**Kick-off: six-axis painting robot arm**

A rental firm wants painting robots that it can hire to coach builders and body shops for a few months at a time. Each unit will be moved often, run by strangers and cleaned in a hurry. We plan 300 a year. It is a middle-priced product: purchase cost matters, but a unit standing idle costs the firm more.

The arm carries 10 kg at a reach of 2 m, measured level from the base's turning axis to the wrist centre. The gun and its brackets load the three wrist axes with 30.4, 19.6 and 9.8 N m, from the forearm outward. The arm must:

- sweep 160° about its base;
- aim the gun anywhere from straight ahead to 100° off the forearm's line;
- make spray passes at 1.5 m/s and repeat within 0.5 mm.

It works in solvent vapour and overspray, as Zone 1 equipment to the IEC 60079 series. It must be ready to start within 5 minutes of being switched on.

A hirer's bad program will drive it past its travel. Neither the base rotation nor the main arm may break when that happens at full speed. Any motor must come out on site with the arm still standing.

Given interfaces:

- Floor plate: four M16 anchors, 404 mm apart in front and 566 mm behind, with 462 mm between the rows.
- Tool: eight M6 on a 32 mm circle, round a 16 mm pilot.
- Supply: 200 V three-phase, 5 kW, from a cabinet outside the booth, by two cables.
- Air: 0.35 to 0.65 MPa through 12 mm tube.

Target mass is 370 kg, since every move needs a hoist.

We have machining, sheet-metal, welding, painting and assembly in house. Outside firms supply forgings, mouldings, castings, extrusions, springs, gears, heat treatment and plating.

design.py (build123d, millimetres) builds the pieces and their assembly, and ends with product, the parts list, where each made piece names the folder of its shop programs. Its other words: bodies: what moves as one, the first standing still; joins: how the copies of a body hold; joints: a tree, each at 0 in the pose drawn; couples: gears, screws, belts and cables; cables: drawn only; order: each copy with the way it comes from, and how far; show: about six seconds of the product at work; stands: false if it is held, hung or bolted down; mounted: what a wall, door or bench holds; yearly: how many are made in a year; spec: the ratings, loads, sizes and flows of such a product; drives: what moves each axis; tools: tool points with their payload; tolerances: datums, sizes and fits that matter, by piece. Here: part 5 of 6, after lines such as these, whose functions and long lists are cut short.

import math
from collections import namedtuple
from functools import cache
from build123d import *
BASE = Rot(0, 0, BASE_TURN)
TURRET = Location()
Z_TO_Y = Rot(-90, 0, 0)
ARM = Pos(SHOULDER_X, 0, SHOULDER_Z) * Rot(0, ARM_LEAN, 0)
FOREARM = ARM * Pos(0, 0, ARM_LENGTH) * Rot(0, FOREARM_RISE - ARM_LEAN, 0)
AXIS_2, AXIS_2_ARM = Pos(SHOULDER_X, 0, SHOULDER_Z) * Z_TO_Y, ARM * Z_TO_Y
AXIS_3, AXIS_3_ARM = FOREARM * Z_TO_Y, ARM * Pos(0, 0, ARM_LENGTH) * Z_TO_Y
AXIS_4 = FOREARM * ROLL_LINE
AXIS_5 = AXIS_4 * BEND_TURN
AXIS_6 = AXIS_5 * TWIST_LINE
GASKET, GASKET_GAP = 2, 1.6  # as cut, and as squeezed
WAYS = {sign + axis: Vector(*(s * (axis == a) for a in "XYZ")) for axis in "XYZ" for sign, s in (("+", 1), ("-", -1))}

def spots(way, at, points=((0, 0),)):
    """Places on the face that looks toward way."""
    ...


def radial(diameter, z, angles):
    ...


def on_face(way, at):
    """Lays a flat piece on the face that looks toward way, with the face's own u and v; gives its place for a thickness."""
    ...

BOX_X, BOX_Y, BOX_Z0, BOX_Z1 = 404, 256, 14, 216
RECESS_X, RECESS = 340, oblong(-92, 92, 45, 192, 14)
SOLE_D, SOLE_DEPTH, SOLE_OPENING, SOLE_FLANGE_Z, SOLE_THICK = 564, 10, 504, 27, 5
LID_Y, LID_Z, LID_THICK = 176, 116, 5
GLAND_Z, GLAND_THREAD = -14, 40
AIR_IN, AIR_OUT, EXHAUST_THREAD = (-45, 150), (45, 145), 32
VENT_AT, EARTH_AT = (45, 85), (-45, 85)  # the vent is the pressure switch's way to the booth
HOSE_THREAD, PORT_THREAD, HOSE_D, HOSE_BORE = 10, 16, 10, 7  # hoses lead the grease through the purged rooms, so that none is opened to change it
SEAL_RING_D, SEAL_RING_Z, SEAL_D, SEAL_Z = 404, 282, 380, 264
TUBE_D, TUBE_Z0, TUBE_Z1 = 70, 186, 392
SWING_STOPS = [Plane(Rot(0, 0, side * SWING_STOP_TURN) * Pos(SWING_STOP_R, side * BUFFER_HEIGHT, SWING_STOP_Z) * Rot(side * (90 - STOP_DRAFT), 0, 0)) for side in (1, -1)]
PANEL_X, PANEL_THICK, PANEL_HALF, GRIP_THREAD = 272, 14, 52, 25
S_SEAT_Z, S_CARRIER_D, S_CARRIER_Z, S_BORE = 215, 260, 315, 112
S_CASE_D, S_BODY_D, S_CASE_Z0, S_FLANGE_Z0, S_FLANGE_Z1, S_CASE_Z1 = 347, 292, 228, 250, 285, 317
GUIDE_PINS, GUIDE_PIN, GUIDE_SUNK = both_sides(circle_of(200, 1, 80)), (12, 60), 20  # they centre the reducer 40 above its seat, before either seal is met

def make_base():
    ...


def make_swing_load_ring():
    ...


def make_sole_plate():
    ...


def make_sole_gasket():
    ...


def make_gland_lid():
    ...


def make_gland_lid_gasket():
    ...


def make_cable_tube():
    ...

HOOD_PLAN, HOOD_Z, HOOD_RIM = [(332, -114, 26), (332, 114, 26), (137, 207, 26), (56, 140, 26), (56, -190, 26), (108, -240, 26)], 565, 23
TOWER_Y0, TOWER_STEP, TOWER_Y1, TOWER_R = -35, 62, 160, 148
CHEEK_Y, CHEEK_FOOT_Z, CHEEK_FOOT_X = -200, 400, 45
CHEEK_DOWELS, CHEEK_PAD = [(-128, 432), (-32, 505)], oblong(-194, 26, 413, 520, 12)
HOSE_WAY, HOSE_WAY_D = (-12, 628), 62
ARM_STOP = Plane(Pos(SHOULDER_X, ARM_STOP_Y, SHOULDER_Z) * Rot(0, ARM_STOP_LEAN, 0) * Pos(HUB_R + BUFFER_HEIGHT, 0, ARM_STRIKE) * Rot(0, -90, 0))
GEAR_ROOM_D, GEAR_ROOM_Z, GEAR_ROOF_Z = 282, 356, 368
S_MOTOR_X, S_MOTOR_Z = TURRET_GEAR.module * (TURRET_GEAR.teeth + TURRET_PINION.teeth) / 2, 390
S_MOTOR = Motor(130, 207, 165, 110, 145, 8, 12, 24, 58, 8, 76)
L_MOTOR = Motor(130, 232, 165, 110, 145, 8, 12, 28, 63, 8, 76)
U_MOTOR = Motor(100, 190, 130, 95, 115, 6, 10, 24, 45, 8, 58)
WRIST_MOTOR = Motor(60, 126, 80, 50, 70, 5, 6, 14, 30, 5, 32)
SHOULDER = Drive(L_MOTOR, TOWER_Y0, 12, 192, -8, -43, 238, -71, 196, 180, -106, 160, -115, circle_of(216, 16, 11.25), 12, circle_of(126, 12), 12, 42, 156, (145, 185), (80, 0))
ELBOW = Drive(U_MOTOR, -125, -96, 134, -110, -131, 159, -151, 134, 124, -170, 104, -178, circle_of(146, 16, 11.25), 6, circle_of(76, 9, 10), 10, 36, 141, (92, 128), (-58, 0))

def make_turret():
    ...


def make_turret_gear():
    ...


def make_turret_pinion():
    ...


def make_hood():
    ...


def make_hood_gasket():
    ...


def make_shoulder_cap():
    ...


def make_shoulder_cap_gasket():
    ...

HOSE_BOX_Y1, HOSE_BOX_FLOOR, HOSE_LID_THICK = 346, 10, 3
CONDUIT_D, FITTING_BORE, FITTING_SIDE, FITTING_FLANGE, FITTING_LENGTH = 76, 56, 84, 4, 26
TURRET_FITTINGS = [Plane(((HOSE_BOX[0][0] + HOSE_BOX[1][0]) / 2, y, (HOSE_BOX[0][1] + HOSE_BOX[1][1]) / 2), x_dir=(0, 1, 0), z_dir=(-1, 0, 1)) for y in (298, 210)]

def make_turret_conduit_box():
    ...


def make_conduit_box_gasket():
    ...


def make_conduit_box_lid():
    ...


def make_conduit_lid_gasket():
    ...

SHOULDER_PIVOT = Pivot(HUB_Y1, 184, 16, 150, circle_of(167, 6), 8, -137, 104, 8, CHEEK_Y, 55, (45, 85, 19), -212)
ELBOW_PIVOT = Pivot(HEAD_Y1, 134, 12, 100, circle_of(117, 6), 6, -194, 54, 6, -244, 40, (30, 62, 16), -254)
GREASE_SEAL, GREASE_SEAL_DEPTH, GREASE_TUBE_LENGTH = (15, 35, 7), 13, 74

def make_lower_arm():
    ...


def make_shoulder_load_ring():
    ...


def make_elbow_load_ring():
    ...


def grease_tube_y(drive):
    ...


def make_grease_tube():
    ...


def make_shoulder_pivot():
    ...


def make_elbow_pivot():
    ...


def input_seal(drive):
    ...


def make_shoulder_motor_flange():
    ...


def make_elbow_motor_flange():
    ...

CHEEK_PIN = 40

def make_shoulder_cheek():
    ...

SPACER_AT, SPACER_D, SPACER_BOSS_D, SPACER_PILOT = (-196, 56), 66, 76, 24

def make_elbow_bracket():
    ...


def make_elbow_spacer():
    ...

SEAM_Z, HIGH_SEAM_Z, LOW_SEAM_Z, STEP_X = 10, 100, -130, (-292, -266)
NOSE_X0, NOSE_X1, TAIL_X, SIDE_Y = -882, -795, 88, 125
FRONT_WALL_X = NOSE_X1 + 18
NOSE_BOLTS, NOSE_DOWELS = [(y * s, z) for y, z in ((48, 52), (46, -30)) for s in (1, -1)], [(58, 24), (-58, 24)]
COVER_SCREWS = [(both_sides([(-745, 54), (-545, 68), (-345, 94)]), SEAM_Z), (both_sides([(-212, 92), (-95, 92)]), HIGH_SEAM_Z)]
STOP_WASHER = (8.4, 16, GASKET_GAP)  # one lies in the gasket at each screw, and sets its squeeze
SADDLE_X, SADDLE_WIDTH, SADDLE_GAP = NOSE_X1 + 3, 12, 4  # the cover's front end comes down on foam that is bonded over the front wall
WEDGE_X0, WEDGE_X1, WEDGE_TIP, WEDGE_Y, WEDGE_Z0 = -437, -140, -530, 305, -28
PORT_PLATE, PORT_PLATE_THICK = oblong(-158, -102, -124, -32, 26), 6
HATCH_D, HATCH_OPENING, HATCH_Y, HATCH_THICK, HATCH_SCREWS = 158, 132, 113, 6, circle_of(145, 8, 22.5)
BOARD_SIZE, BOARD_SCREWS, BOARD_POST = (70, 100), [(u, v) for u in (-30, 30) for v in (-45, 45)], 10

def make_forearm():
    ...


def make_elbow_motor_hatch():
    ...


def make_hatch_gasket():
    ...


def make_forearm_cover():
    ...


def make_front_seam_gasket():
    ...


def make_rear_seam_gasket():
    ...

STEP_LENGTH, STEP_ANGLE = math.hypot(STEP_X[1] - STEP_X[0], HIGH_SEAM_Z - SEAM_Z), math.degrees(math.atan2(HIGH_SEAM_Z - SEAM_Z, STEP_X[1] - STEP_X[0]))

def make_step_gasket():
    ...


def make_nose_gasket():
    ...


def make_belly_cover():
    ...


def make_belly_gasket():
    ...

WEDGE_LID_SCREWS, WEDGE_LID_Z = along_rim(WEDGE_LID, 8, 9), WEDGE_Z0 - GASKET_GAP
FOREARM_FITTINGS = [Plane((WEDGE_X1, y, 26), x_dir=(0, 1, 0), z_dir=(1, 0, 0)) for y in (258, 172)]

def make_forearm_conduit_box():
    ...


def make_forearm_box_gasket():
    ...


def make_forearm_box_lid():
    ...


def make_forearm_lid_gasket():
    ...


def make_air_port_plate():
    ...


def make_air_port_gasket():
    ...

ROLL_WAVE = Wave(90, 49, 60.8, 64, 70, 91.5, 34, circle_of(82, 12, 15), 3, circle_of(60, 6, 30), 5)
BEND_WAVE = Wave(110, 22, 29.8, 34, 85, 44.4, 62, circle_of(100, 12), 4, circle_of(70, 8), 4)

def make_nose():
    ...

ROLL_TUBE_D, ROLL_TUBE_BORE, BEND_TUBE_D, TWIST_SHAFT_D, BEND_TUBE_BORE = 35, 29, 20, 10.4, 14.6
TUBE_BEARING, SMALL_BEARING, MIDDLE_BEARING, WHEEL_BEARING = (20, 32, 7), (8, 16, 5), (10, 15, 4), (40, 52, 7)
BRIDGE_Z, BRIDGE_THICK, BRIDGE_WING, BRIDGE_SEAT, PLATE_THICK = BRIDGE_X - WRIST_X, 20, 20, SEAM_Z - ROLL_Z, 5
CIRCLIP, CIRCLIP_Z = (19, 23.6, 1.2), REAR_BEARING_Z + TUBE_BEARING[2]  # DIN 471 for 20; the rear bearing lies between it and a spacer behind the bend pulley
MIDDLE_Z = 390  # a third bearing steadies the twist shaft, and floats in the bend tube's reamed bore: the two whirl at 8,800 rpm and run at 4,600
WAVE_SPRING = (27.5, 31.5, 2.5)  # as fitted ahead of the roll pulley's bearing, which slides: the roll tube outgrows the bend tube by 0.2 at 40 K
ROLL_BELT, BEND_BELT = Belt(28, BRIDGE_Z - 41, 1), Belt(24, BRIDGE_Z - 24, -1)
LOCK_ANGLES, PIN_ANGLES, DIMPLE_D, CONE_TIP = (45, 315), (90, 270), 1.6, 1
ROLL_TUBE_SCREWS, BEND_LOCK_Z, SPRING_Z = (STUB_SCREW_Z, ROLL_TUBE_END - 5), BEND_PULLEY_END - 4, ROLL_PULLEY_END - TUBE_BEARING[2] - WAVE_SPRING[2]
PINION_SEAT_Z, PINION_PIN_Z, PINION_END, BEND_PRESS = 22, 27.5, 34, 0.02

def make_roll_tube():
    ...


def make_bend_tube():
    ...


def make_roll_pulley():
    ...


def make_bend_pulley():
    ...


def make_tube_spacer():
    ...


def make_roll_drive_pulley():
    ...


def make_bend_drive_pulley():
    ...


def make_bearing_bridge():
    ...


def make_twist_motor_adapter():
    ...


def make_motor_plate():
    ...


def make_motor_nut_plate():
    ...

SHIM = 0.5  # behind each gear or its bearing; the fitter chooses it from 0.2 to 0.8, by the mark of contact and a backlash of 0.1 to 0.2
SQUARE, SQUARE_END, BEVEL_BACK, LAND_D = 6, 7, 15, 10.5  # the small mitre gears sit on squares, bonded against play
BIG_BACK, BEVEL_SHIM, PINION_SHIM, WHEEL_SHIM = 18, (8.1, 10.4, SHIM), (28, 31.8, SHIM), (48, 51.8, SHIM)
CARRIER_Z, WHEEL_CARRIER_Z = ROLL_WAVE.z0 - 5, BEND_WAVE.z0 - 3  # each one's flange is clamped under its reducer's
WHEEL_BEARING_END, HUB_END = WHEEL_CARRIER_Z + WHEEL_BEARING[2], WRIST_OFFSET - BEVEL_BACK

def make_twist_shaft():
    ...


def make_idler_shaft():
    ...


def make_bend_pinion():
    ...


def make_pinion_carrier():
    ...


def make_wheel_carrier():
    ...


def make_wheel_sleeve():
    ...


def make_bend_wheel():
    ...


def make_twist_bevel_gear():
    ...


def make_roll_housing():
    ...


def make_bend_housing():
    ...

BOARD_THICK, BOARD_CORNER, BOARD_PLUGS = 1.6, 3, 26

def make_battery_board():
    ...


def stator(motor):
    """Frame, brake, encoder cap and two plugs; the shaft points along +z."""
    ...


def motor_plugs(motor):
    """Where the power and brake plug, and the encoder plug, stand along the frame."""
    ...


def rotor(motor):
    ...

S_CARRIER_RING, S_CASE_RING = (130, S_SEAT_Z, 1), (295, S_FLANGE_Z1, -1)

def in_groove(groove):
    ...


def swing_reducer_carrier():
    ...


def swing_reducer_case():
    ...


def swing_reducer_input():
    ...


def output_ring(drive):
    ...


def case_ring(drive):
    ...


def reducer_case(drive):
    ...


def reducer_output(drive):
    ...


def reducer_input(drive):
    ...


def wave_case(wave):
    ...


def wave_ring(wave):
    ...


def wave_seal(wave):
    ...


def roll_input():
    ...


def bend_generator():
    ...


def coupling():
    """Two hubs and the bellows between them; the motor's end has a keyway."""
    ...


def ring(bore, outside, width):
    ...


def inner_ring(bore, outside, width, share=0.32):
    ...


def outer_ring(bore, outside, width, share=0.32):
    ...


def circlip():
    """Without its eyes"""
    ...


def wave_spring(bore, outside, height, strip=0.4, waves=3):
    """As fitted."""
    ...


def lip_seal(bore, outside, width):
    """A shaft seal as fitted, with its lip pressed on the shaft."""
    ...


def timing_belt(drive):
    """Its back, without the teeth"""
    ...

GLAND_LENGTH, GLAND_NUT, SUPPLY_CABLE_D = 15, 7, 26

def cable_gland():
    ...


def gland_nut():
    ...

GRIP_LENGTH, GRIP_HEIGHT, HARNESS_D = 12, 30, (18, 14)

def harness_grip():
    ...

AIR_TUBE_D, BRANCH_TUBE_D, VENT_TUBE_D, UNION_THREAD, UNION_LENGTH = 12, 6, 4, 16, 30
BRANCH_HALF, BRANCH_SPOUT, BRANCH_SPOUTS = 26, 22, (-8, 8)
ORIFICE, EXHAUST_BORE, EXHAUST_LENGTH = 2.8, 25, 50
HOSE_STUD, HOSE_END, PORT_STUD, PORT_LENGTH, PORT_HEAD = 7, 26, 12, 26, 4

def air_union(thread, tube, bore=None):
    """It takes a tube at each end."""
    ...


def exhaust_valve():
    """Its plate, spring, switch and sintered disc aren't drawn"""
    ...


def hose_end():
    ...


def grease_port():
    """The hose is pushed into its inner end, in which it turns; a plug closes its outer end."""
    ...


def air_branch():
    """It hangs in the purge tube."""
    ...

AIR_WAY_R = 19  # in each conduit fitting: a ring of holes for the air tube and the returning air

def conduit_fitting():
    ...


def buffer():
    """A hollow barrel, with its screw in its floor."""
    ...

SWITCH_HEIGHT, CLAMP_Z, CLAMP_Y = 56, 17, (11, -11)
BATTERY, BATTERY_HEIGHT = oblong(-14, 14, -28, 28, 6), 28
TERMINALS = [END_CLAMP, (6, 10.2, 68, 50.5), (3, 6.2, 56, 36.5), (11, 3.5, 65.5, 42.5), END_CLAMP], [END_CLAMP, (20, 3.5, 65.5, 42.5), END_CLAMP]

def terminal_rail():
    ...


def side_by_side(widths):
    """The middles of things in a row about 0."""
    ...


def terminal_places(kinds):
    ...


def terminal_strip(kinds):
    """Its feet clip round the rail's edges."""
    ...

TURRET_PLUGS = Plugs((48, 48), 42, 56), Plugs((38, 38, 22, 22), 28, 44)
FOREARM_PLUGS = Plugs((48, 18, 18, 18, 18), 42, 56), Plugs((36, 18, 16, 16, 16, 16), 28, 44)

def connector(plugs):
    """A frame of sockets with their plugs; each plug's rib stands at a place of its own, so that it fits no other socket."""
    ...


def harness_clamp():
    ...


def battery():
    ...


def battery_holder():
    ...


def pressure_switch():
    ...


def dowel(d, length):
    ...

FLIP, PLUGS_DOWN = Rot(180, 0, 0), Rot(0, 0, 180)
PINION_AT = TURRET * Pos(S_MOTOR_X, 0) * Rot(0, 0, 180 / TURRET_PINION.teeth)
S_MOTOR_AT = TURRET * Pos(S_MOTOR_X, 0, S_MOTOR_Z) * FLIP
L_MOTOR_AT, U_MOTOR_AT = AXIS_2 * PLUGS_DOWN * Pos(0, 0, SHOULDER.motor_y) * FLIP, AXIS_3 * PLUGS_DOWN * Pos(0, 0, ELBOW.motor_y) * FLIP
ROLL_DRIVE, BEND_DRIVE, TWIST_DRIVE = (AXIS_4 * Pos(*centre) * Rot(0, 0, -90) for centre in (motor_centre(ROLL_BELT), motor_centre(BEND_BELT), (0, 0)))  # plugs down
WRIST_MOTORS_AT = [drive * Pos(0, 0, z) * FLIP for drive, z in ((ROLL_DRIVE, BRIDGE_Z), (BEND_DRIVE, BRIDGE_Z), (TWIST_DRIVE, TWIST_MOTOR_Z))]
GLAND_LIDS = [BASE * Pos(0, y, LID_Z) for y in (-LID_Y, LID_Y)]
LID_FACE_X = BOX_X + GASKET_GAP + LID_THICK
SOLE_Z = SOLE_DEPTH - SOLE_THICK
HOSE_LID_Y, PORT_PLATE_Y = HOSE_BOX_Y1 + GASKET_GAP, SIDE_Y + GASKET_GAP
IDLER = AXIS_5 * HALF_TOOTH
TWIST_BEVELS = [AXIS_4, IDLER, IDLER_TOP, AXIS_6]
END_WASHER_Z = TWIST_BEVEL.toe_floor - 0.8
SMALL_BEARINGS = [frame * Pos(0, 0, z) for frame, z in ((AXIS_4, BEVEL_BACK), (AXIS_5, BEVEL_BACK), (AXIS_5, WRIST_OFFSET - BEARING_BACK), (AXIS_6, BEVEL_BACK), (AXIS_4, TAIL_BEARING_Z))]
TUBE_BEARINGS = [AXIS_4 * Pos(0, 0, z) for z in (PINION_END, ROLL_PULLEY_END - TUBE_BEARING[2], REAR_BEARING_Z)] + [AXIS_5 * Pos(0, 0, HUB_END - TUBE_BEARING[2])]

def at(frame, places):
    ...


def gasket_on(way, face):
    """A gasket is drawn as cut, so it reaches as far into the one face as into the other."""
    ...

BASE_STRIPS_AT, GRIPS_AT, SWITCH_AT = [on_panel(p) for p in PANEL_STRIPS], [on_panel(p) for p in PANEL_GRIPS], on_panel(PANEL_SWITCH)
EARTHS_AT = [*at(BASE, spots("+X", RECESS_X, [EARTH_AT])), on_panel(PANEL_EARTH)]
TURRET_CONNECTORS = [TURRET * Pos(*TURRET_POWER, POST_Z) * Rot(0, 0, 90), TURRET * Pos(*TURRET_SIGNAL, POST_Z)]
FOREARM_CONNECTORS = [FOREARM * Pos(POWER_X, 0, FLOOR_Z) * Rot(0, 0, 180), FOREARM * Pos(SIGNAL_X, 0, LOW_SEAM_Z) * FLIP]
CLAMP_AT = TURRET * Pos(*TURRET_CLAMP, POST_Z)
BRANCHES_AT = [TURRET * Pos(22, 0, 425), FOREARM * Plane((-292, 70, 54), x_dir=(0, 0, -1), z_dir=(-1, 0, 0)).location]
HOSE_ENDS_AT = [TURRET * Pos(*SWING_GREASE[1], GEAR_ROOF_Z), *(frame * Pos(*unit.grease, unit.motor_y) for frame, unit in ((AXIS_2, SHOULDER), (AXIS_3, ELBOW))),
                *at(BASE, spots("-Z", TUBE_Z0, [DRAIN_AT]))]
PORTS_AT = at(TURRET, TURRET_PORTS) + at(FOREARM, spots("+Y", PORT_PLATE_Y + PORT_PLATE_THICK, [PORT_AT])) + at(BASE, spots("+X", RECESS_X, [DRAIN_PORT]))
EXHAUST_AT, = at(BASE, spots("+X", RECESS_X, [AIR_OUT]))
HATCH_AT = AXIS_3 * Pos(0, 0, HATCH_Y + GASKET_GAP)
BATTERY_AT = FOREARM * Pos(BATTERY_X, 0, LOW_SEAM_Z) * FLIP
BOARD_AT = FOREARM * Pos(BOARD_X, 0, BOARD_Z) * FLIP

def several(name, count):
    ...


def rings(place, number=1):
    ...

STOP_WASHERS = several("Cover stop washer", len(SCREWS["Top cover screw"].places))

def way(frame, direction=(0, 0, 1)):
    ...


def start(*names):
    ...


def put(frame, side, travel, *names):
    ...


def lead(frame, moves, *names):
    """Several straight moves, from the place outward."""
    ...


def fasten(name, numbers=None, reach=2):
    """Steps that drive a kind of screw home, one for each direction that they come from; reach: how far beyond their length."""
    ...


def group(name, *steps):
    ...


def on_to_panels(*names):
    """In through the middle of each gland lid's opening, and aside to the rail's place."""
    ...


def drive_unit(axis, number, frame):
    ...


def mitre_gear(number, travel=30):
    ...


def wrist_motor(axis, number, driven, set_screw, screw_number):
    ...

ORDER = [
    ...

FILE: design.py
    put(TURRET, "+Z", 200, "@turret"), put(BASE, "-Z", 190, "Swing load ring"), *fasten("Swing carrier bolt"), put(BASE, "-Z", 40, "Grease hose end-4"),
    put(BASE, "-Z", 20, "Sole gasket"), put(BASE, "-Z", 20, "Sole plate"), *fasten("Sole screw"),  # the base hangs in its hoist rings up to here, and then stands
    put(BASE, "+X", 160, *several("Harness grip", 2), "Pressure switch", *several("Earth washer", 2)), *on_to_panels(*several("Terminal rail", 2)),
    *fasten("Terminal rail screw"), *fasten("Pressure switch screw"), *fasten("Earth screw"),
    *on_to_panels("Power terminal strip", "Signal terminal strip"),
    put(TURRET, "+Z", 220, "Turret power connector", "Turret signal connector", "Harness clamp"), *fasten("Turret connector screw"), *fasten("Harness clamp screw"), *fasten("Gear room plug"),
    lead(TURRET, [(120, 0, 0), (0, 0, 200)], "Air branch-1"),
    group("swing motor", start("Swing motor stator", "Swing motor rotor"), put(TURRET, "-Z", 70, "Turret pinion"), *fasten("Pinion set screw")),
    put(TURRET, "+Z", 260, "@swing motor"), *fasten("Swing motor screw"),
    drive_unit("Shoulder", 2, AXIS_2), put(TURRET, "-Y", 560, "@Shoulder drive"), *fasten("Shoulder case bolt"), put(PORTS_AT[1], "+Z", 40, "Grease port-2"), *fasten("Grease port plug", [1, 2]),
    group("lower arm", start("Lower arm"), put(TURRET, "+Y", 100, *several("Grease tube seal", 2))),
    *(group(f"{axis} pivot", start(f"{axis} pivot"), put(TURRET, "+Y", 40, f"Grease tube-{k}")) for k, axis in enumerate(("Shoulder", "Elbow"), 1)),
    put(TURRET, "-Y", 320, "@lower arm"), put(TURRET, "-Y", 70, "Shoulder load ring"), *fasten("Shoulder output bolt"), put(TURRET, "-Y", 90, "@Shoulder pivot"),
    *fasten("Shoulder pivot screw"), *fasten("Hub sight plug"),
    group("cheek", start("Shoulder cheek"), put(TURRET, "+Y", 40, *rings("Cheek")), put(TURRET, "+Y", 20, "Cheek seal"), *fasten("Cheek grease plug")),
    put(TURRET, "-Y", 140, "@cheek"), *fasten("Cheek bolt"), put(TURRET, "-Y", 70, *several("Cheek dowel", 2)),
    drive_unit("Elbow", 3, AXIS_3),

    group("forearm", start("Forearm"), put(FOREARM, "-Y", 240, "@Elbow drive"), *fasten("Elbow case bolt"), *fasten("Forearm blanking screw")),
    put(FOREARM, "+Y", 100, "@forearm"), put(FOREARM, "-Y", 60, "Elbow load ring"), *fasten("Elbow output bolt"), put(FOREARM, "-Y", 70, "@Elbow pivot"),
    *fasten("Elbow pivot screw"), put(FOREARM, "-Y", 130, "Elbow spacer"),
    group("bracket", start("Elbow bracket"), put(FOREARM, "+Y", 40, *rings("Bracket")), put(FOREARM, "+Y", 20, "Bracket seal"), *fasten("Bracket grease plug")),
    put(FOREARM, "-Y", 40, "@bracket"), lead(FOREARM, [(0, 180, 0), (45, 0, 0), (0, 0, 200)], "Spacer bolt"),
    group("forearm box", start("Forearm conduit box"), put(FOREARM, "+X", 20, "Conduit fitting-3", "Conduit fitting-4"), *fasten("Forearm fitting screw")),
    put(FOREARM, "+Y", 20, "Forearm box gasket"), put(FOREARM, "+Y", 80, "@forearm box"), lead(FOREARM, [(0, -82, 0), (30, 0, 0), (0, 0, 240)], "Forearm box screw"),
    put(FOREARM, "+Z", 260, "Forearm power connector", "Air branch-2"), *fasten("Forearm connector screw", [1, 2]),
    # the wrist is built on a bench, with its nose, shafts and pulleys; all its presses are made there
    group("twist shaft", start("Twist shaft"), put(AXIS_4, "+Z", 310, *rings("Middle"))),
    group("pinion carrier", start("Pinion carrier"), put(AXIS_4, "-Z", 20, "Pinion shim")), group("wheel carrier", start("Wheel carrier"), put(AXIS_5, "-Z", 20, "Wheel shim")),
    group("bend shaft", start("Bend tube"), put(AXIS_4, "-Z", 30, *rings("Tube")), put(AXIS_4, "-Z", 30, "Bend pinion"), put(AXIS_4, "+Y", 12, "Tube pin-1"), put(AXIS_4, "-Y", 12, "Tube pin-2"),
          put(AXIS_4, "-Z", 30, *rings("Mitre")), put(AXIS_4, "+Z", 560, "@twist shaft"), *mitre_gear(1), put(AXIS_4, "+Z", 40, *rings("Mitre", 5)), put(AXIS_4, "+Z", 560, "@pinion carrier")),
    group("bend wheel", start("Bend wheel"), put(AXIS_5, "-Z", 30, *rings("Mitre", 2)), put(AXIS_5, "+Z", 60, "Idler shaft"), put(AXIS_5, "+Z", 30, *rings("Mitre", 3)),
          put(AXIS_5, "+Z", 50, *rings("Wheel")), put(AXIS_5, "+Z", 50, "@wheel carrier"), put(AXIS_5, "+Z", 50, "Wheel sleeve"),
          put(AXIS_5, "+Z", 50, "Bend reducer case", "Bend reducer ring", "Bend wave generator"), *fasten("Bend wheel screw"), put(AXIS_5, "+Z", 30, *rings("Tube", 4)), *mitre_gear(2), *mitre_gear(3)),
    group("collar", start("Collar"), put(AXIS_6, "-Z", 20, *rings("Mitre", 4)), put(AXIS_6, "+Z", 30, *rings("Input"))),
    # the wave generator comes loose with its reducer, so the shaft stands on an anvil, through the generator's bore, while its bearings are pressed on
    group("twist input", start("Twist input shaft"), put(AXIS_6, "+Z", 20, "Wave generator"), *fasten("Generator screw"), put(AXIS_6, "-Z", 40, "@collar"), *mitre_gear(4)),
    group("nose", start("Nose"), put(AXIS_4, "+Z", 20, *several("Nose dowel", 2))),
    group("roll pulley", start("Roll pulley"), put(AXIS_4, "+Z", 20, "Preload wave washer"), put(AXIS_4, "+Z", 20, *rings("Tube", 2))),
    group("wrist", start("Roll housing"), put(AXIS_4, "+Z", 80, "@bend shaft"), put(AXIS_4, "+Z", 540, "Roll reducer case", "Roll reducer ring", "Roll reducer input"), *fasten("Roll reducer screw"),
          put(AXIS_4, "+Z", 520, "Roll seal"), put(AXIS_4, "+Z", 510, "Roll tube"), *fasten("Roll tube screw", [1, 2, 3]), put(AXIS_4, "+Z", 510, "@nose"), *fasten("Roll ring screw"),
          put(AXIS_4, "+Z", 100, "@roll pulley"), *fasten("Roll tube screw", [4, 5, 6]), put(AXIS_4, "+Z", 80, "Bend pulley"), *fasten("Bend pulley set screw"),
          put(AXIS_4, "+Z", 40, "Tube spacer"), put(AXIS_4, "+Z", 40, *rings("Tube", 3)), put(AXIS_4, "+Z", 30, "Tube circlip"),
          put(AXIS_5, "+Z", 60, "@bend wheel"), *fasten("Bend reducer screw"), put(AXIS_5, "+Z", 40, "Bend seal"), put(AXIS_5, "+Z", 40, "Bend housing"),
          *fasten("Bend ring screw", reach=60), put(AXIS_6, "+Z", 50, "@twist input"), put(AXIS_6, "+Z", 30, "Twist reducer case", "Tool flange", "Flange seal"),
          *fasten("Collar screw"), *fasten("Roll grease plug"), *fasten("Bend grease plug")),
    put(AXIS_4, "-Z", 440, "@wrist"), lead(FOREARM, [(90, 0, 0), (0, 0, 160)], "Nose bolt"),
    *(lead(FOREARM, [(90, 0, 0), (0, 0, 240)], name) for name in ("Roll belt", "Bend belt")),
    group("bridge", start("Bearing bridge"), put(AXIS_4, "+Z", 20, "Twist motor adapter"), put(AXIS_4, "-Z", 20, "Motor plate"), *fasten("Adapter screw")),
    lead(FOREARM, [(50, 0, 0), (0, 0, 240)], "@bridge"), *fasten("Bridge screw"), put(FOREARM, "+Z", 100, *several("Motor nut plate", 2)),
    wrist_motor("twist", 3, "Twist coupling", "Coupling set screw", 2), wrist_motor("roll", 1, "Roll drive pulley", "Drive pulley set screw", 1),
    wrist_motor("bend", 2, "Bend drive pulley", "Drive pulley set screw", 2),
    *(lead(FOREARM, [(55, 0, 0), (0, 0, 240)], f"@{axis} motor") for axis in ("twist", "roll", "bend")), lead(FOREARM, [(150, 0, 0), (0, 0, 240)], "Wrist motor screw"),
    *fasten("Coupling set screw", [1], 40),
    put(FOREARM, "-Z", 30, "Forearm signal connector", "Encoder battery", *several("Board spacer", 4)), put(FOREARM, "-Z", 40, "Battery board", "Battery holder"),
    *fasten("Forearm connector screw", [3, 4]), *fasten("Battery screw", reach=60), *fasten("Board screw", reach=60),
    put(FOREARM, "-Z", 50, "Belly gasket"), put(FOREARM, "-Z", 50, "Belly cover"), *fasten("Belly cover screw", reach=60),
    put(FOREARM, "+Z", 100, *several("Front seam gasket", 2), "Rear seam gasket"), put(FOREARM, "+Z", 100, *several("Step gasket", 2), "Nose gasket"), put(FOREARM, "+Z", 20, *STOP_WASHERS),
    put(FOREARM, "+Z", 200, "Forearm cover"), *fasten("Top cover screw"),
    put(FOREARM, "+Y", 20, "Air port gasket", "Hatch gasket"), put(FOREARM, "+Y", 20, "Air port plate", "Elbow motor hatch"), *fasten("Air port screw"), *fasten("Hatch screw"),
    put(FOREARM, "+Y", 40, "Grease port-3"), *fasten("Grease port plug", [3]), *fasten("Air port plug"),
    put(FOREARM, "-Z", 20, "Forearm lid gasket"), put(FOREARM, "-Z", 20, "Forearm box lid"), *fasten("Forearm lid screw"),
    put(TURRET, "+Z", 50, "Hood gasket"), put(TURRET, "+Z", 50, "Hood"), *fasten("Hood screw", reach=170),
    put(TURRET, "+Y", 100, "Shoulder cap gasket", "Conduit box gasket"), put(TURRET, "+Y", 100, "Shoulder cap"), *fasten("Shoulder cap screw"),
    put(TURRET, "+Y", 200, "Turret conduit box"), *fasten("Conduit box screw", reach=180), put(TURRET_FITTINGS[0].location, "+Z", 20, *several("Conduit fitting", 2)), *fasten("Turret fitting screw"),
    put(TURRET, "+Y", 20, "Conduit lid gasket"), put(TURRET, "+Y", 20, "Conduit box lid"), *fasten("Conduit lid screw"),
    *(group(f"gland lid {k}", start(f"Gland lid-{k}"), put(BASE, "+X", 20, f"Cable gland-{k}"), put(BASE, "-X", 20, f"Gland nut-{k}")) for k in (1, 2)),
    put(BASE, "+X", 20, *several("Gland lid gasket", 2)), put(BASE, "+X", 20, "@gland lid 1"), put(BASE, "+X", 20, "@gland lid 2"), *fasten("Gland lid screw"),
    put(BASE, "+X", 80, "Purge air fitting", "Exhaust valve", "Vent fitting", "Grease port-4"), *fasten("Grease port plug", [4])]


# ---------------------------------------------------------------- cables
def stops(body, frame, *points):
    return [(body, (frame * Pos(p)).position, None) for p in points]


def end_at(body, frame, place, heading):
    return [(body, (frame * Pos(place)).position, Vector(way(frame, heading)))]


def cable(d, finish, *runs):
    """Where a point has no heading of its own, the cable passes it on the way from the one before to the next."""
    points = [stop for run in runs for stop in run]
    headings = [heading or (points[k + 1][1] - p).normalized() + (p - points[k - 1][1]).normalized() for k, (_, p, heading) in enumerate(points)]
    return {"d": d, "finish": finish, "through": [[body, tuple(p), tuple(h.normalized())] for (body, p, _), h in zip(points, headings)]}


def off_strip(number, kind, across, along=0, way=1):
    """An end on one kind of terminal of a strip."""
    kinds = TERMINALS[number]
    return end_at("base", BASE_STRIPS_AT[number], (across, terminal_places(kinds)[kind] + along, kinds[kind][3]), (0, 0, way))


def off_connector(body, number, plug, way=1):
    frame, plugs = (pair[number] for pair in {"turret": (TURRET_CONNECTORS, TURRET_PLUGS), "forearm": (FOREARM_CONNECTORS, FOREARM_PLUGS)}[body])
    return end_at(body, frame, (0, side_by_side(plugs.widths)[plug], plugs.height), (0, 0, way))


def into_plug(body, frame, motor, number):
    return end_at(body, frame, (0, motor.side / 2 + 14, motor_plugs(motor)[number]), (0, -1, 0))


# Where the cables pass between their ends, each in the frame of the link that it lies in
ROUTES = {
    "power to the grip": [(358, -198, 70), (346, -160, 79)],
    "signals to the grip": [(350, 199, 90), (344, 165, 87)],
    "power in the base": [(117, -90, 64)],
    "signals in the base": [(157, 117, 89)],
    "power to the clamp": [(-57, 53, 502), (-22, 148, 492)],
    "signals to the clamp": [(-32, 69, 474), (7, 133, 471)],
    "power in the turret": [(244, 99, 443), (245, 10, 496), (213, -83, 506)],
    "signals in the turret": [(254, 97, 423), (292, 53, 468), (281, -13, 468)],
    "power to the box": [(110, -98, 497), (17, 2, 513), (-16, 68, 576)],
    "signals to the box": [(273, 20, 476), (229, 73, 517), (48, 55, 496), (11, 66, 526)],
    "power in the box": [(-66, 264, 704)],
    "signals in the box": [(-14, 234, 689)],
    "power in the forearm": [(-205, 226, 33), (-229, 161, 31), (-194, 74, 14)],
    "signals in the forearm": [(-198, 138, 18), (-215, 61, -29), (-280, 37, -128), (-271, -76, -204), (-207, -61, -250), (-184, 2, -244)],
    "swing power": [(269, 107, 423), (291, -49, 477), (242, -133, 479)],
    "swing encoder": [(247, -30, 482), (202, -116, 534)],
    "shoulder power": [(196, 124, 416), (182, 112, 466), (-92, 86, 468), (-204, 130, 525)],
    "shoulder encoder": [(201, 65, 460), (72, 84, 462), (-85, 110, 478), (-177, 136, 501), (-222, 169, 522), (-250, 196, 546)],
    "elbow power": [(-127, 29, -18), (-68, 47, -87), (-23, 33, -99)],
    "elbow encoder": [(-132, 34, -204), (-49, 56, -165), (-11, 68, -123)],
    "roll power": [(-226, -24, -12), (-305, -34, 29)],
    "bend power": [(-229, 16, -8), (-300, 35, 31)],
    "twist power": [(-186, -40, -33), (-242, -21, -43), (-253, -14, -37)],
    "roll encoder": [(-244, -27, -205), (-285, -13, -120), (-297, -40, 16)],
    "bend encoder": [(-251, -19, -205), (-283, 9, -96), (-294, 41, 21)],
    "twist encoder": [(-259, -36, -204), (-260, -14, -98)],
    "battery": [(-79, 0, -193)],
    "back-up": [(-176, -21, -213)],
    "air in the base": [(203, -29, 139), (47, -5, 127)],
    "air in the turret": [(13, 32, 520), (-1, 82, 588)],
    "air in the box": [(-62, 231, 712)],
    "air in the forearm": [(-192, 161, 32), (-226, 89, 50)],
    "air to the nose": [(-419, 25, -33), (-584, 7, -45)],
    "air to the hood": [(86, -1, 490), (107, -1, 633)],
    "air to the cap": [(74, -18, 447), (20, -25, 480), (-45, 4, 493), (-158, 98, 541), (-197, 159, 576)],
    "air to the belly": [(-254, 59, -104), (-212, 50, -188)],
    "air to the tail": [(-232, 72, -25), (-162, 70, -50), (-56, 65, -77)],
    "pressure switch": [(370, 167, 135), (366, 200, 138)],
    "flow switch": [(298, 85, 160), (315, 122, 175), (352, 160, 178), (345, 215, 155)],
    "earth": [(330, -156, 138)],
    "harness earth": [(322, -152, 116)],
    "swing grease": [(-9, -73, 453), (-104, -62, 432)],
    "shoulder grease": [(-122, 133, 686)],
    "elbow grease": [(-85, -10, -15), (-125, 55, -65)],
    "old swing grease": [(53, -55, 62), (181, -26, 45)]}


def route(body, name):
    return stops(body, {"base": BASE, "turret": TURRET, "forearm": FOREARM}[body], *ROUTES[name])


# Each conduit is 1,240 long between its fittings' faces; they are 1,162 apart at most, and the taut way with its bends takes 1,190.
# It hangs free; its middle is carried along with the arms
LOOP = {"turret": [(-205, 297, 912)], "lower arm": [(-140, 302, 1030), (10, 309, 1044), (155, 305, 1018)], "forearm": [(295, 291, 1042), (367, 272, 1165), (310, 259, 1310)]}
CONDUITS_APART = 86


def loop(number, depth, aside=0):
    beside = Pos(0, aside - number * CONDUITS_APART, 0)
    return (end_at("turret", TURRET_FITTINGS[number].location, (aside, 0, depth), (0, 0, 1)) + [stop for body, points in LOOP.items() for stop in stops(body, beside, *points)]
            + end_at("forearm", FOREARM * FOREARM_FITTINGS[number].location, (aside, 0, depth), (0, 0, -1)))


def conduit_tie(d=5):
    """Goes round both conduits, half way along."""
    across, up, outer = WAYS["+Y"], WAYS["+Z"], Vector(LOOP["lower arm"][-1])
    inner = outer - across * CONDUITS_APART
    turns = [(outer, across, up), (outer, up, -across), (inner, up, -across), (inner, -across, -up), (inner, -up, across), (outer, -up, across), (outer, across, up)]
    return cable(d, "white plastic", *(end_at("lower arm", TURRET, centre + out * (CONDUIT_D + d) / 2, heading) for centre, out, heading in turns))


def harness(number, name, finish, side):
    """From a gland in the base, through the hollow reducer and a conduit, to a connector in the forearm. Sheaths end in their grips, and the cores go on."""
    gland, grip, d = GLAND_LIDS[number] * Pos(LID_FACE_X, 0, GLAND_Z), GRIPS_AT[number], HARNESS_D[number]
    return [cable(SUPPLY_CABLE_D, "grey rubber", end_at("base", gland, (60, 0, 0), (-1, 0, 0)), end_at("base", gland, (-GLAND_LENGTH, 0, 0), (-1, 0, 0))),
            cable(10, finish, end_at("base", gland, (-GLAND_LENGTH, 0, 0), (-1, 0, 0)), off_strip(number, 1, -20 * side, 0, -1)),
            cable(8, finish, off_strip(number, 1, 20 * side, -20), route("base", f"{name} to the grip"), end_at("base", grip, (0, 0, GRIP_HEIGHT), (0, 0, -1))),
            cable(d, finish, end_at("base", grip, (0, 0, GRIP_HEIGHT), (0, 0, -1)), end_at("base", grip, (0, 0, -PANEL_THICK - 6), (0, 0, -1)), route("base", f"{name} in the base"),
                  end_at("base", BASE, (-4, 13 * side, 172), (0, 0, 1)), end_at("turret", TURRET, (-4, 13 * side, TUBE_Z1), (0, 0, 1)), route("turret", f"{name} to the clamp"),
                  *(end_at("turret", CLAMP_AT, (x, CLAMP_Y[number], CLAMP_Z), (1, 0, 0)) for x in (-16, 16)), route("turret", f"{name} in the turret"), off_connector("turret", number, 0, -1)),
            cable(d, finish, off_connector("turret", number, 1), route("turret", f"{name} to the box"), end_at("turret", TURRET, (HOSE_WAY[0] + 12 * side, TOWER_Y1, HOSE_WAY[1]), (0, 1, 0)),
                  route("turret", f"{name} in the box"), loop(number, 0), route("forearm", f"{name} in the forearm"), off_connector("forearm", number, 0, -1))]


def motor_leads(number, name, d, finish):
    """Number 0: power and brake, 1: encoder. The heavy cores of axes 1 and 2 leave the harness behind its clamp, and run unbroken to their motors' plugs."""
    in_turret = [off_connector("turret", 1, plug) for plug in (2, 3)] if number else [end_at("turret", CLAMP_AT, (16, CLAMP_Y[0], CLAMP_Z), (1, 0, 0))] * 2
    motors = [("swing", "turret", in_turret[0], S_MOTOR_AT, S_MOTOR, d), ("shoulder", "turret", in_turret[1], L_MOTOR_AT, L_MOTOR, d),
              ("elbow", "forearm", off_connector("forearm", number, 1), U_MOTOR_AT, U_MOTOR, d - 2),
              *((axis, "forearm", off_connector("forearm", number, plug), frame, WRIST_MOTOR, 6) for axis, plug, frame in zip(("roll", "bend", "twist"), (3, 2, 4), WRIST_MOTORS_AT))]
    return [cable(size, finish, source, route(body, f"{axis} {name}"), into_plug(body, frame, motor, number)) for axis, body, source, frame, motor, size in motors]


def grease_hoses():
    return [cable(HOSE_D, "black plastic", end_at(body, end, (0, 0, HOSE_END), (0, 0, 1)), route(body, f"{axis} grease"), end_at(body, port, (0, 0, -PORT_LENGTH), (0, 0, 1)))
            for axis, body, end, port in zip(("swing", "shoulder", "elbow", "old swing"), ("turret", "turret", "forearm", "base"), HOSE_ENDS_AT, PORTS_AT)]


def through_branch(body, number):
    return [stop for z in (-BRANCH_HALF, BRANCH_HALF) for stop in end_at(body, BRANCHES_AT[number], (0, 0, z), (0, 0, 1))]


def air_lines():
    """From the inlet to the forearm's front, with a branch to the far end of each blind room."""
    lines = [cable(AIR_TUBE_D, "white plastic", end_at("base", BASE, (RECESS_X - UNION_LENGTH, *AIR_IN), (-1, 0, 0)), route("base", "air in the base"), end_at("base", BASE, (19, 0, 172), (0, 0, 1)),
                   through_branch("turret", 0), route("turret", "air in the turret"), end_at("turret", TURRET, (HOSE_WAY[0], TOWER_Y1, HOSE_WAY[1] + 19), (0, 1, 0)), route("turret", "air in the box"),
                   loop(1, 0, AIR_WAY_R), route("forearm", "air in the forearm"), through_branch("forearm", 1), route("forearm", "air to the nose"),
                   end_at("forearm", FOREARM, (FRONT_WALL_X + 20, 0, -38), (-1, 0, 0)))]
    blind_rooms = [("hood", 0, 1, (190, 0, 725), (1, 0, 0)), ("cap", 0, 0, (-200, 262, 620), (0, 1, 0)), ("belly", 1, 1, (-120, 40, -270), (1, 0, 0)), ("tail", 1, 0, (60, 60, -98), (1, 0, 0))]
    for room, number, spout, outlet, heading in blind_rooms:
        body, frame = (("turret", TURRET), ("forearm", FOREARM))[number]
        lines.append(cable(BRANCH_TUBE_D, "white plastic", end_at(body, BRANCHES_AT[number], (BRANCH_SPOUT, 0, BRANCH_SPOUTS[spout]), (1, 0, 0)), route(body, f"air to the {room}"),
                           end_at(body, frame, outlet, heading)))
    return lines


# The controller, its air unit and the stop buttons stand in a cabinet of their own; two cables come from it, one to each gland.
# 200 V three-phase from six servo drives, by gland 1 and conduit 1: swing 42 A peak, shoulder 56 A, elbow 28 A, each wrist motor 9 A, with earth to the base's earth screw.
# 24 V 3.5 A from the brake supply, in the same cores' sheath: each brake by its motor's power plug. The stop buttons open two contactors ahead of the drives, and drop the brakes.
# 5 V 1.2 A through safety barriers, by gland 2 and conduit 2: six absolute encoders, each to its drive; the pressure switch is in the stop chain, and the flow switch runs the purge's timer (each 24 V 0.1 A).
# 3.6 V 1 mA from the battery, through the battery board and the forearm's signal connector: the encoders' turn counters while the power is off.
# Purge air comes from the air unit by the inlet's orifice and tubes to the hood, the shoulder cap and the forearm's ends, flows back through both conduits, the turret and the base,
# and leaves by the exhaust valve. At 0.35 MPa the orifice passes 260 L/min: five changes of 190 L within 4 minutes. At the supply's 0.65 MPa it passes 435 L/min, and the valve keeps the rooms under 1.5 kPa.
# After the purge the unit only makes good what leaks. The pressure switch compares the base's room with the booth.
CABLES = [*(cable(CONDUIT_D, "black plastic", loop(number, FITTING_LENGTH - 15)) for number in (0, 1)), conduit_tie(),
          *harness(0, "power", "orange rubber", -1), *harness(1, "signals", "green rubber", 1), *motor_leads(0, "power", 10, "orange rubber"), *motor_leads(1, "encoder", 7, "green rubber"), *air_lines(), *grease_hoses(),
          cable(5, "grey rubber", end_at("base", SWITCH_AT, (6, 0, SWITCH_HEIGHT), (0, 0, 1)), route("base", "pressure switch"), off_strip(1, 1, -10, 30, -1)),
          cable(4, "grey rubber", end_at("base", BASE, (RECESS_X - UNION_THREAD, AIR_OUT[0] + 14, AIR_OUT[1]), (-1, 0, 0)), route("base", "flow switch"), off_strip(1, 1, 20, 30, -1)),
          cable(VENT_TUBE_D, "white plastic", end_at("base", SWITCH_AT, (-16, 0, 20), (-1, 0, 0)), stops("base", BASE, (282, 70, 110), (286, 48, 90)), end_at("base", BASE, (RECESS_X - UNION_LENGTH, *VENT_AT), (1, 0, 0))),
          cable(4, "green rubber", end_at("base", EARTHS_AT[1], (0, 0, 9.6), (0, 0, 1)), route("base", "earth"), end_at("base", GLAND_LIDS[0], (LID_FACE_X - GLAND_LENGTH, 0, GLAND_Z + 9), (1, 0, 0))),
          cable(4, "green rubber", end_at("base", EARTHS_AT[1], (0, -4, 9.6), (0, 0, 1)), route("base", "harness earth"), end_at("base", GRIPS_AT[0], (0, 6, GRIP_HEIGHT), (0, 0, -1))),
          cable(4, "red rubber", end_at("forearm", BATTERY_AT, (0, 0, BATTERY_HEIGHT), (0, 0, 1)), route("forearm", "battery"), end_at("forearm", BOARD_AT, (BOARD_PLUGS, 0, 9), (0, 0, -1))),
          cable(6, "green rubber", end_at("forearm", BOARD_AT, (-BOARD_PLUGS, 0, 9), (0, 0, 1)), route("forearm", "back-up"), off_connector("forearm", 1, 5, -1))]

if __name__ == "__main__":
    gland_lid, lid_gasket, gland, nut, rail = make_gland_lid(), make_gland_lid_gasket(), cable_gland(), gland_nut(), terminal_rail()
    stop, fitting, port, small_bevel = buffer(), conduit_fitting(), grease_port(), make_twist_bevel_gear()
    seam_gasket, step_gasket, wrist_stator, wrist_rotor = make_front_seam_gasket(), make_step_gasket(), stator(WRIST_MOTOR), rotor(WRIST_MOTOR)
    arm_ends, grease_tube, nut_plate = ((AXIS_2_ARM, SHOULDER), (AXIS_3_ARM, ELBOW)), make_grease_tube(), make_motor_nut_plate()
    assembly = Compound(children=[
        BASE * make_base(),  # Base
        BASE * gasket_on("-Z", SOLE_DEPTH + GASKET_GAP) * make_sole_gasket(),  # Sole gasket
        BASE * Pos(0, 0, SOLE_Z) * make_sole_plate(),  # Sole plate
        *[lid * gasket_on("+X", BOX_X) * lid_gasket for lid in GLAND_LIDS],  # Gland lid gasket
        *[lid * on_face("+X", BOX_X + GASKET_GAP)(LID_THICK) * gland_lid for lid in GLAND_LIDS],  # Gland lid
        *[place * gland for lid in GLAND_LIDS for place in at(lid, spots("+X", LID_FACE_X, [(0, GLAND_Z)]))],  # Cable gland
        *[place * nut for lid in GLAND_LIDS for place in at(lid, spots("-X", BOX_X + GASKET_GAP, [(0, GLAND_Z)]))],  # Gland nut
        at(BASE, spots("+X", RECESS_X, [AIR_IN]))[0] * air_union(16, AIR_TUBE_D, ORIFICE),  # Purge air fitting
        EXHAUST_AT * exhaust_valve(),  # Exhaust valve
        at(BASE, spots("+X", RECESS_X, [VENT_AT]))[0] * air_union(10, VENT_TUBE_D),  # Vent fitting
        *[place * ring(8.4, 16, 1.6) for place in EARTHS_AT],  # Earth washer
        *[place * hose_end() for place in HOSE_ENDS_AT],  # Grease hose end
        *[place * port for place in PORTS_AT],  # Grease port
        *[place * rail for place in BASE_STRIPS_AT],  # Terminal rail
        BASE_STRIPS_AT[0] * terminal_strip(TERMINALS[0]),  # Power terminal strip
        BASE_STRIPS_AT[1] * terminal_strip(TERMINALS[1]),  # Signal terminal strip
        TURRET_CONNECTORS[0] * connector(TURRET_PLUGS[0]),  # Turret power connector
        TURRET_CONNECTORS[1] * connector(TURRET_PLUGS[1]),  # Turret signal connector
        FOREARM_CONNECTORS[0] * connector(FOREARM_PLUGS[0]),  # Forearm power connector
        FOREARM_CONNECTORS[1] * connector(FOREARM_PLUGS[1]),  # Forearm signal connector
        *[place * air_branch() for place in BRANCHES_AT],  # Air branch
        *[place * harness_grip() for place in GRIPS_AT],  # Harness grip
        CLAMP_AT * harness_clamp(),  # Harness clamp
        SWITCH_AT * pressure_switch(),  # Pressure switch
        BASE * make_swing_load_ring(),  # Swing load ring
        BASE * make_cable_tube(),  # Cable tube
        *[place * dowel(*GUIDE_PIN) for place in at(BASE, spots("+Z", S_SEAT_Z - GUIDE_SUNK, GUIDE_PINS))],  # Swing guide pin
        BASE * Pos(0, 0, SEAL_RING_Z) * FLIP * lip_seal(S_CASE_D, SEAL_D, SEAL_RING_Z - SEAL_Z),  # Turret ring seal
        *[place * stop for place in at(BASE, SWING_STOPS)],  # Swing buffer
        BASE * swing_reducer_carrier(),  # Swing reducer carrier
        TURRET * swing_reducer_case(),  # Swing reducer case
        BASE * in_groove(S_CARRIER_RING),  # Swing carrier O-ring
        TURRET * in_groove(S_CASE_RING),  # Swing case O-ring
        TURRET * swing_reducer_input(),  # Swing reducer input
        TURRET * make_turret(),  # Turret
        TURRET * Pos(0, 0, GEAR_ROOF_Z) * FLIP * lip_seal(TUBE_D, TUBE_D + 20, 10),  # Cable tube seal
        TURRET * make_turret_gear(),  # Turret gear
        PINION_AT * make_turret_pinion(),  # Turret pinion
        S_MOTOR_AT * stator(S_MOTOR),  # Swing motor stator
        PINION_AT * Pos(0, 0, S_MOTOR_Z) * FLIP * rotor(S_MOTOR),  # Swing motor rotor
        TURRET * gasket_on("+Z", HOOD_Z) * make_hood_gasket(),  # Hood gasket
        TURRET * make_hood(),  # Hood
        TURRET * gasket_on("+Y", TOWER_Y1) * make_shoulder_cap_gasket(),  # Shoulder cap gasket
        TURRET * make_shoulder_cap(),  # Shoulder cap
        TURRET * gasket_on("+Y", TOWER_Y1) * make_conduit_box_gasket(),  # Conduit box gasket
        TURRET * make_turret_conduit_box(),  # Turret conduit box
        TURRET * gasket_on("+Y", HOSE_BOX_Y1) * make_conduit_lid_gasket(),  # Conduit lid gasket
        TURRET * on_face("+Y", HOSE_LID_Y)(HOSE_LID_THICK) * make_conduit_box_lid(),  # Conduit box lid
        *[place * fitting for place in at(TURRET, TURRET_FITTINGS) + at(FOREARM, FOREARM_FITTINGS)],  # Conduit fitting
        TURRET * ARM_STOP.location * stop,  # Arm buffer
        AXIS_2 * make_shoulder_motor_flange(),  # Shoulder motor flange
        AXIS_2 * Pos(0, 0, SHOULDER.cup_floor + 8) * FLIP * lip_seal(*input_seal(SHOULDER)),  # Shoulder input seal
        L_MOTOR_AT * stator(L_MOTOR),  # Shoulder motor stator
        L_MOTOR_AT * rotor(L_MOTOR),  # Shoulder motor rotor
        AXIS_2 * reducer_case(SHOULDER),  # Shoulder reducer case
        AXIS_2 * PLUGS_DOWN * reducer_input(SHOULDER),  # Shoulder reducer input
        AXIS_2_ARM * reducer_output(SHOULDER),  # Shoulder reducer output
        AXIS_2 * in_groove(case_ring(SHOULDER)),  # Shoulder case O-ring
        AXIS_2_ARM * in_groove(output_ring(SHOULDER)),  # Shoulder output O-ring
        *[frame * Pos(0, 0, unit.output_y - GREASE_SEAL_DEPTH) * lip_seal(*GREASE_SEAL) for frame, unit in arm_ends],  # Grease tube seal
        *[frame * Pos(0, 0, grease_tube_y(unit)) * grease_tube for frame, unit in arm_ends],  # Grease tube
        AXIS_2_ARM * make_shoulder_load_ring(),  # Shoulder load ring
        AXIS_3_ARM * make_elbow_load_ring(),  # Elbow load ring
        ARM * make_lower_arm(),  # Lower arm
        AXIS_2_ARM * make_shoulder_pivot(),  # Shoulder pivot
        AXIS_2 * Pos(0, 0, SHOULDER_PIVOT.bearing_y) * FLIP * inner_ring(*SHOULDER_PIVOT.bearing),  # Cheek bearing inner ring
        AXIS_2 * Pos(0, 0, SHOULDER_PIVOT.bearing_y) * FLIP * outer_ring(*SHOULDER_PIVOT.bearing),  # Cheek bearing outer ring
        AXIS_2 * Pos(0, 0, CHEEK_Y - 1) * FLIP * lip_seal(SHOULDER_PIVOT.land_d, SHOULDER_PIVOT.bearing[1], 8),  # Cheek seal
        TURRET * make_shoulder_cheek(),  # Shoulder cheek
        *[place * dowel(10, CHEEK_PIN) for place in at(TURRET, spots("-Y", CHEEK_Y + 14, CHEEK_DOWELS))],  # Cheek dowel
        AXIS_3_ARM * make_elbow_pivot(),  # Elbow pivot
        AXIS_3_ARM * reducer_output(ELBOW),  # Elbow reducer output
        AXIS_3_ARM * in_groove(output_ring(ELBOW)),  # Elbow output O-ring

        AXIS_3 * in_groove(case_ring(ELBOW)),  # Elbow case O-ring
        AXIS_3 * reducer_case(ELBOW),  # Elbow reducer case
        AXIS_3 * PLUGS_DOWN * reducer_input(ELBOW),  # Elbow reducer input
        AXIS_3 * make_elbow_motor_flange(),  # Elbow motor flange
        AXIS_3 * Pos(0, 0, ELBOW.cup_floor + 8) * FLIP * lip_seal(*input_seal(ELBOW)),  # Elbow input seal
        U_MOTOR_AT * stator(U_MOTOR),  # Elbow motor stator
        U_MOTOR_AT * rotor(U_MOTOR),  # Elbow motor rotor
        AXIS_3 * Pos(0, 0, ELBOW_PIVOT.bearing_y) * FLIP * inner_ring(*ELBOW_PIVOT.bearing),  # Bracket bearing inner ring
        AXIS_3 * Pos(0, 0, ELBOW_PIVOT.bearing_y) * FLIP * outer_ring(*ELBOW_PIVOT.bearing),  # Bracket bearing outer ring
        AXIS_3 * Pos(0, 0, ELBOW_PIVOT.support_y - 1) * FLIP * lip_seal(ELBOW_PIVOT.land_d, ELBOW_PIVOT.bearing[1], 7),  # Bracket seal
        FOREARM * make_elbow_bracket(),  # Elbow bracket
        FOREARM * Pos(SPACER_AT[0], 0, SPACER_AT[1]) * Z_TO_Y * make_elbow_spacer(),  # Elbow spacer
        FOREARM * make_forearm(),  # Forearm
        *[FOREARM * Pos(0, 0, SEAM_Z + GASKET_GAP / 2) * side * Pos(0, 0, -GASKET / 2) * seam_gasket for side in (Location(), FLIP)],  # Front seam gasket
        *[FOREARM * Pos(STEP_X[0], y, SEAM_Z) * Rot(0, -STEP_ANGLE, 0) * step_gasket for y in (-110, 110)],  # Step gasket
        FOREARM * gasket_on("+Z", HIGH_SEAM_Z) * make_rear_seam_gasket(),  # Rear seam gasket
        FOREARM * on_face("+X", SADDLE_X)(SADDLE_WIDTH) * make_nose_gasket(),  # Nose gasket
        *[place * ring(*STOP_WASHER) for places, z in COVER_SCREWS for place in at(FOREARM, spots("+Z", z, places))],  # Cover stop washer
        FOREARM * make_forearm_cover(),  # Forearm cover
        FOREARM * gasket_on("-Z", LOW_SEAM_Z) * make_belly_gasket(),  # Belly gasket
        FOREARM * make_belly_cover(),  # Belly cover
        FOREARM * gasket_on("+Y", SIDE_Y) * make_forearm_box_gasket(),  # Forearm box gasket
        FOREARM * make_forearm_conduit_box(),  # Forearm conduit box
        FOREARM * gasket_on("-Z", WEDGE_Z0) * make_forearm_lid_gasket(),  # Forearm lid gasket
        FOREARM * on_face("-Z", WEDGE_LID_Z)(HOSE_LID_THICK) * make_forearm_box_lid(),  # Forearm box lid
        FOREARM * gasket_on("+Y", SIDE_Y) * make_air_port_gasket(),  # Air port gasket
        FOREARM * on_face("+Y", PORT_PLATE_Y)(PORT_PLATE_THICK) * make_air_port_plate(),  # Air port plate
        FOREARM * gasket_on("+Y", HATCH_Y) * make_hatch_gasket(),  # Hatch gasket
        HATCH_AT * make_elbow_motor_hatch(),  # Elbow motor hatch
        BATTERY_AT * battery(),  # Encoder battery
        BATTERY_AT * battery_holder(),  # Battery holder
        *[BOARD_AT * Pos(x, y, -BOARD_POST) * ring(3.2, 6, BOARD_POST) for x, y in BOARD_SCREWS],  # Board spacer
        BOARD_AT * make_battery_board(),  # Battery board
        AXIS_4 * make_bearing_bridge(),  # Bearing bridge
        AXIS_4 * Pos(0, 0, BRIDGE_Z - PLATE_THICK) * make_motor_plate(),  # Motor plate
        *[drive * Pos(0, 0, BRIDGE_Z - 2 * PLATE_THICK) * nut_plate for drive in (ROLL_DRIVE, BEND_DRIVE)],  # Motor nut plate
        AXIS_4 * make_twist_motor_adapter(),  # Twist motor adapter
        *[place * wrist_stator for place in WRIST_MOTORS_AT],  # Wrist motor stator
        *[place * wrist_rotor for place in WRIST_MOTORS_AT],  # Wrist motor rotor
        ROLL_DRIVE * make_roll_drive_pulley(),  # Roll drive pulley
        BEND_DRIVE * make_bend_drive_pulley(),  # Bend drive pulley
        TWIST_DRIVE * coupling(),  # Twist coupling
        AXIS_4 * Pos(0, 0, ROLL_BELT.z0 + 0.5) * timing_belt(ROLL_BELT),  # Roll belt
        AXIS_4 * Pos(0, 0, BEND_BELT.z0 + 0.5) * timing_belt(BEND_BELT),  # Bend belt
        AXIS_4 * make_roll_pulley(),  # Roll pulley
        AXIS_4 * make_bend_pulley(),  # Bend pulley
        AXIS_4 * make_tube_spacer(),  # Tube spacer
        AXIS_4 * make_roll_tube(),  # Roll tube
        AXIS_4 * make_bend_tube(),  # Bend tube
        *[place * inner_ring(*TUBE_BEARING) for place in TUBE_BEARINGS],  # Tube bearing inner ring
        *[place * outer_ring(*TUBE_BEARING) for place in TUBE_BEARINGS],  # Tube bearing outer ring
        *[place * ring(1.8, 3, 6) for place in at(AXIS_4, radial(BEND_TUBE_BORE, PINION_PIN_Z, PIN_ANGLES))],  # Tube pin
        AXIS_4 * make_twist_shaft(),  # Twist shaft
        AXIS_4 * Pos(0, 0, MIDDLE_Z) * inner_ring(*MIDDLE_BEARING),  # Middle bearing inner ring
        AXIS_4 * Pos(0, 0, MIDDLE_Z) * outer_ring(*MIDDLE_BEARING),  # Middle bearing outer ring
        AXIS_4 * Pos(0, 0, SPRING_Z) * wave_spring(*WAVE_SPRING),  # Preload wave washer
        AXIS_4 * Pos(0, 0, CIRCLIP_Z) * circlip(),  # Tube circlip
        FOREARM * make_nose(),  # Nose
        *[place * dowel(8, 20) for place in at(FOREARM, spots("-X", NOSE_X1 + 10, NOSE_DOWELS))],  # Nose dowel
        AXIS_4 * wave_case(ROLL_WAVE),  # Roll reducer case
        AXIS_4 * wave_ring(ROLL_WAVE),  # Roll reducer ring
        AXIS_4 * roll_input(),  # Roll reducer input
        AXIS_4 * wave_seal(ROLL_WAVE),  # Roll seal
        AXIS_5 * wave_case(BEND_WAVE),  # Bend reducer case
        AXIS_5 * wave_ring(BEND_WAVE),  # Bend reducer ring
        AXIS_5 * bend_generator(),  # Bend wave generator
        AXIS_5 * wave_seal(BEND_WAVE),  # Bend seal
        AXIS_5 * make_wheel_carrier(),  # Wheel carrier
        AXIS_5 * Pos(0, 0, WHEEL_CARRIER_Z) * inner_ring(*WHEEL_BEARING),  # Wheel bearing inner ring
        AXIS_5 * Pos(0, 0, WHEEL_CARRIER_Z) * outer_ring(*WHEEL_BEARING),  # Wheel bearing outer ring
        AXIS_5 * make_wheel_sleeve(),  # Wheel sleeve
        AXIS_5 * Pos(0, 0, WHEEL_BEARING_END) * ring(*WHEEL_SHIM),  # Wheel shim
        AXIS_4 * Pos(0, 0, PINION_END + TUBE_BEARING[2]) * ring(*PINION_SHIM),  # Pinion shim
        *[place * Pos(0, 0, BEVEL_BACK - SHIM) * ring(*BEVEL_SHIM) for place in TWIST_BEVELS],  # Bevel shim
        AXIS_4 * make_pinion_carrier(),  # Pinion carrier
        AXIS_4 * make_bend_pinion(),  # Bend pinion
        AXIS_5 * make_roll_housing(),  # Roll housing
        AXIS_5 * make_bend_wheel(),  # Bend wheel
        AXIS_5 * make_bend_housing(),  # Bend housing
        *[place * inner_ring(*SMALL_BEARING) for place in SMALL_BEARINGS],  # Mitre bearing inner ring
        *[place * outer_ring(*SMALL_BEARING) for place in SMALL_BEARINGS],  # Mitre bearing outer ring
        IDLER * make_idler_shaft(),  # Idler shaft
        *[place * small_bevel for place in TWIST_BEVELS],  # Twist bevel gear
        *[place * Pos(0, 0, END_WASHER_Z) * ring(3.2, 9, 0.8) for place in TWIST_BEVELS],  # Bevel washer
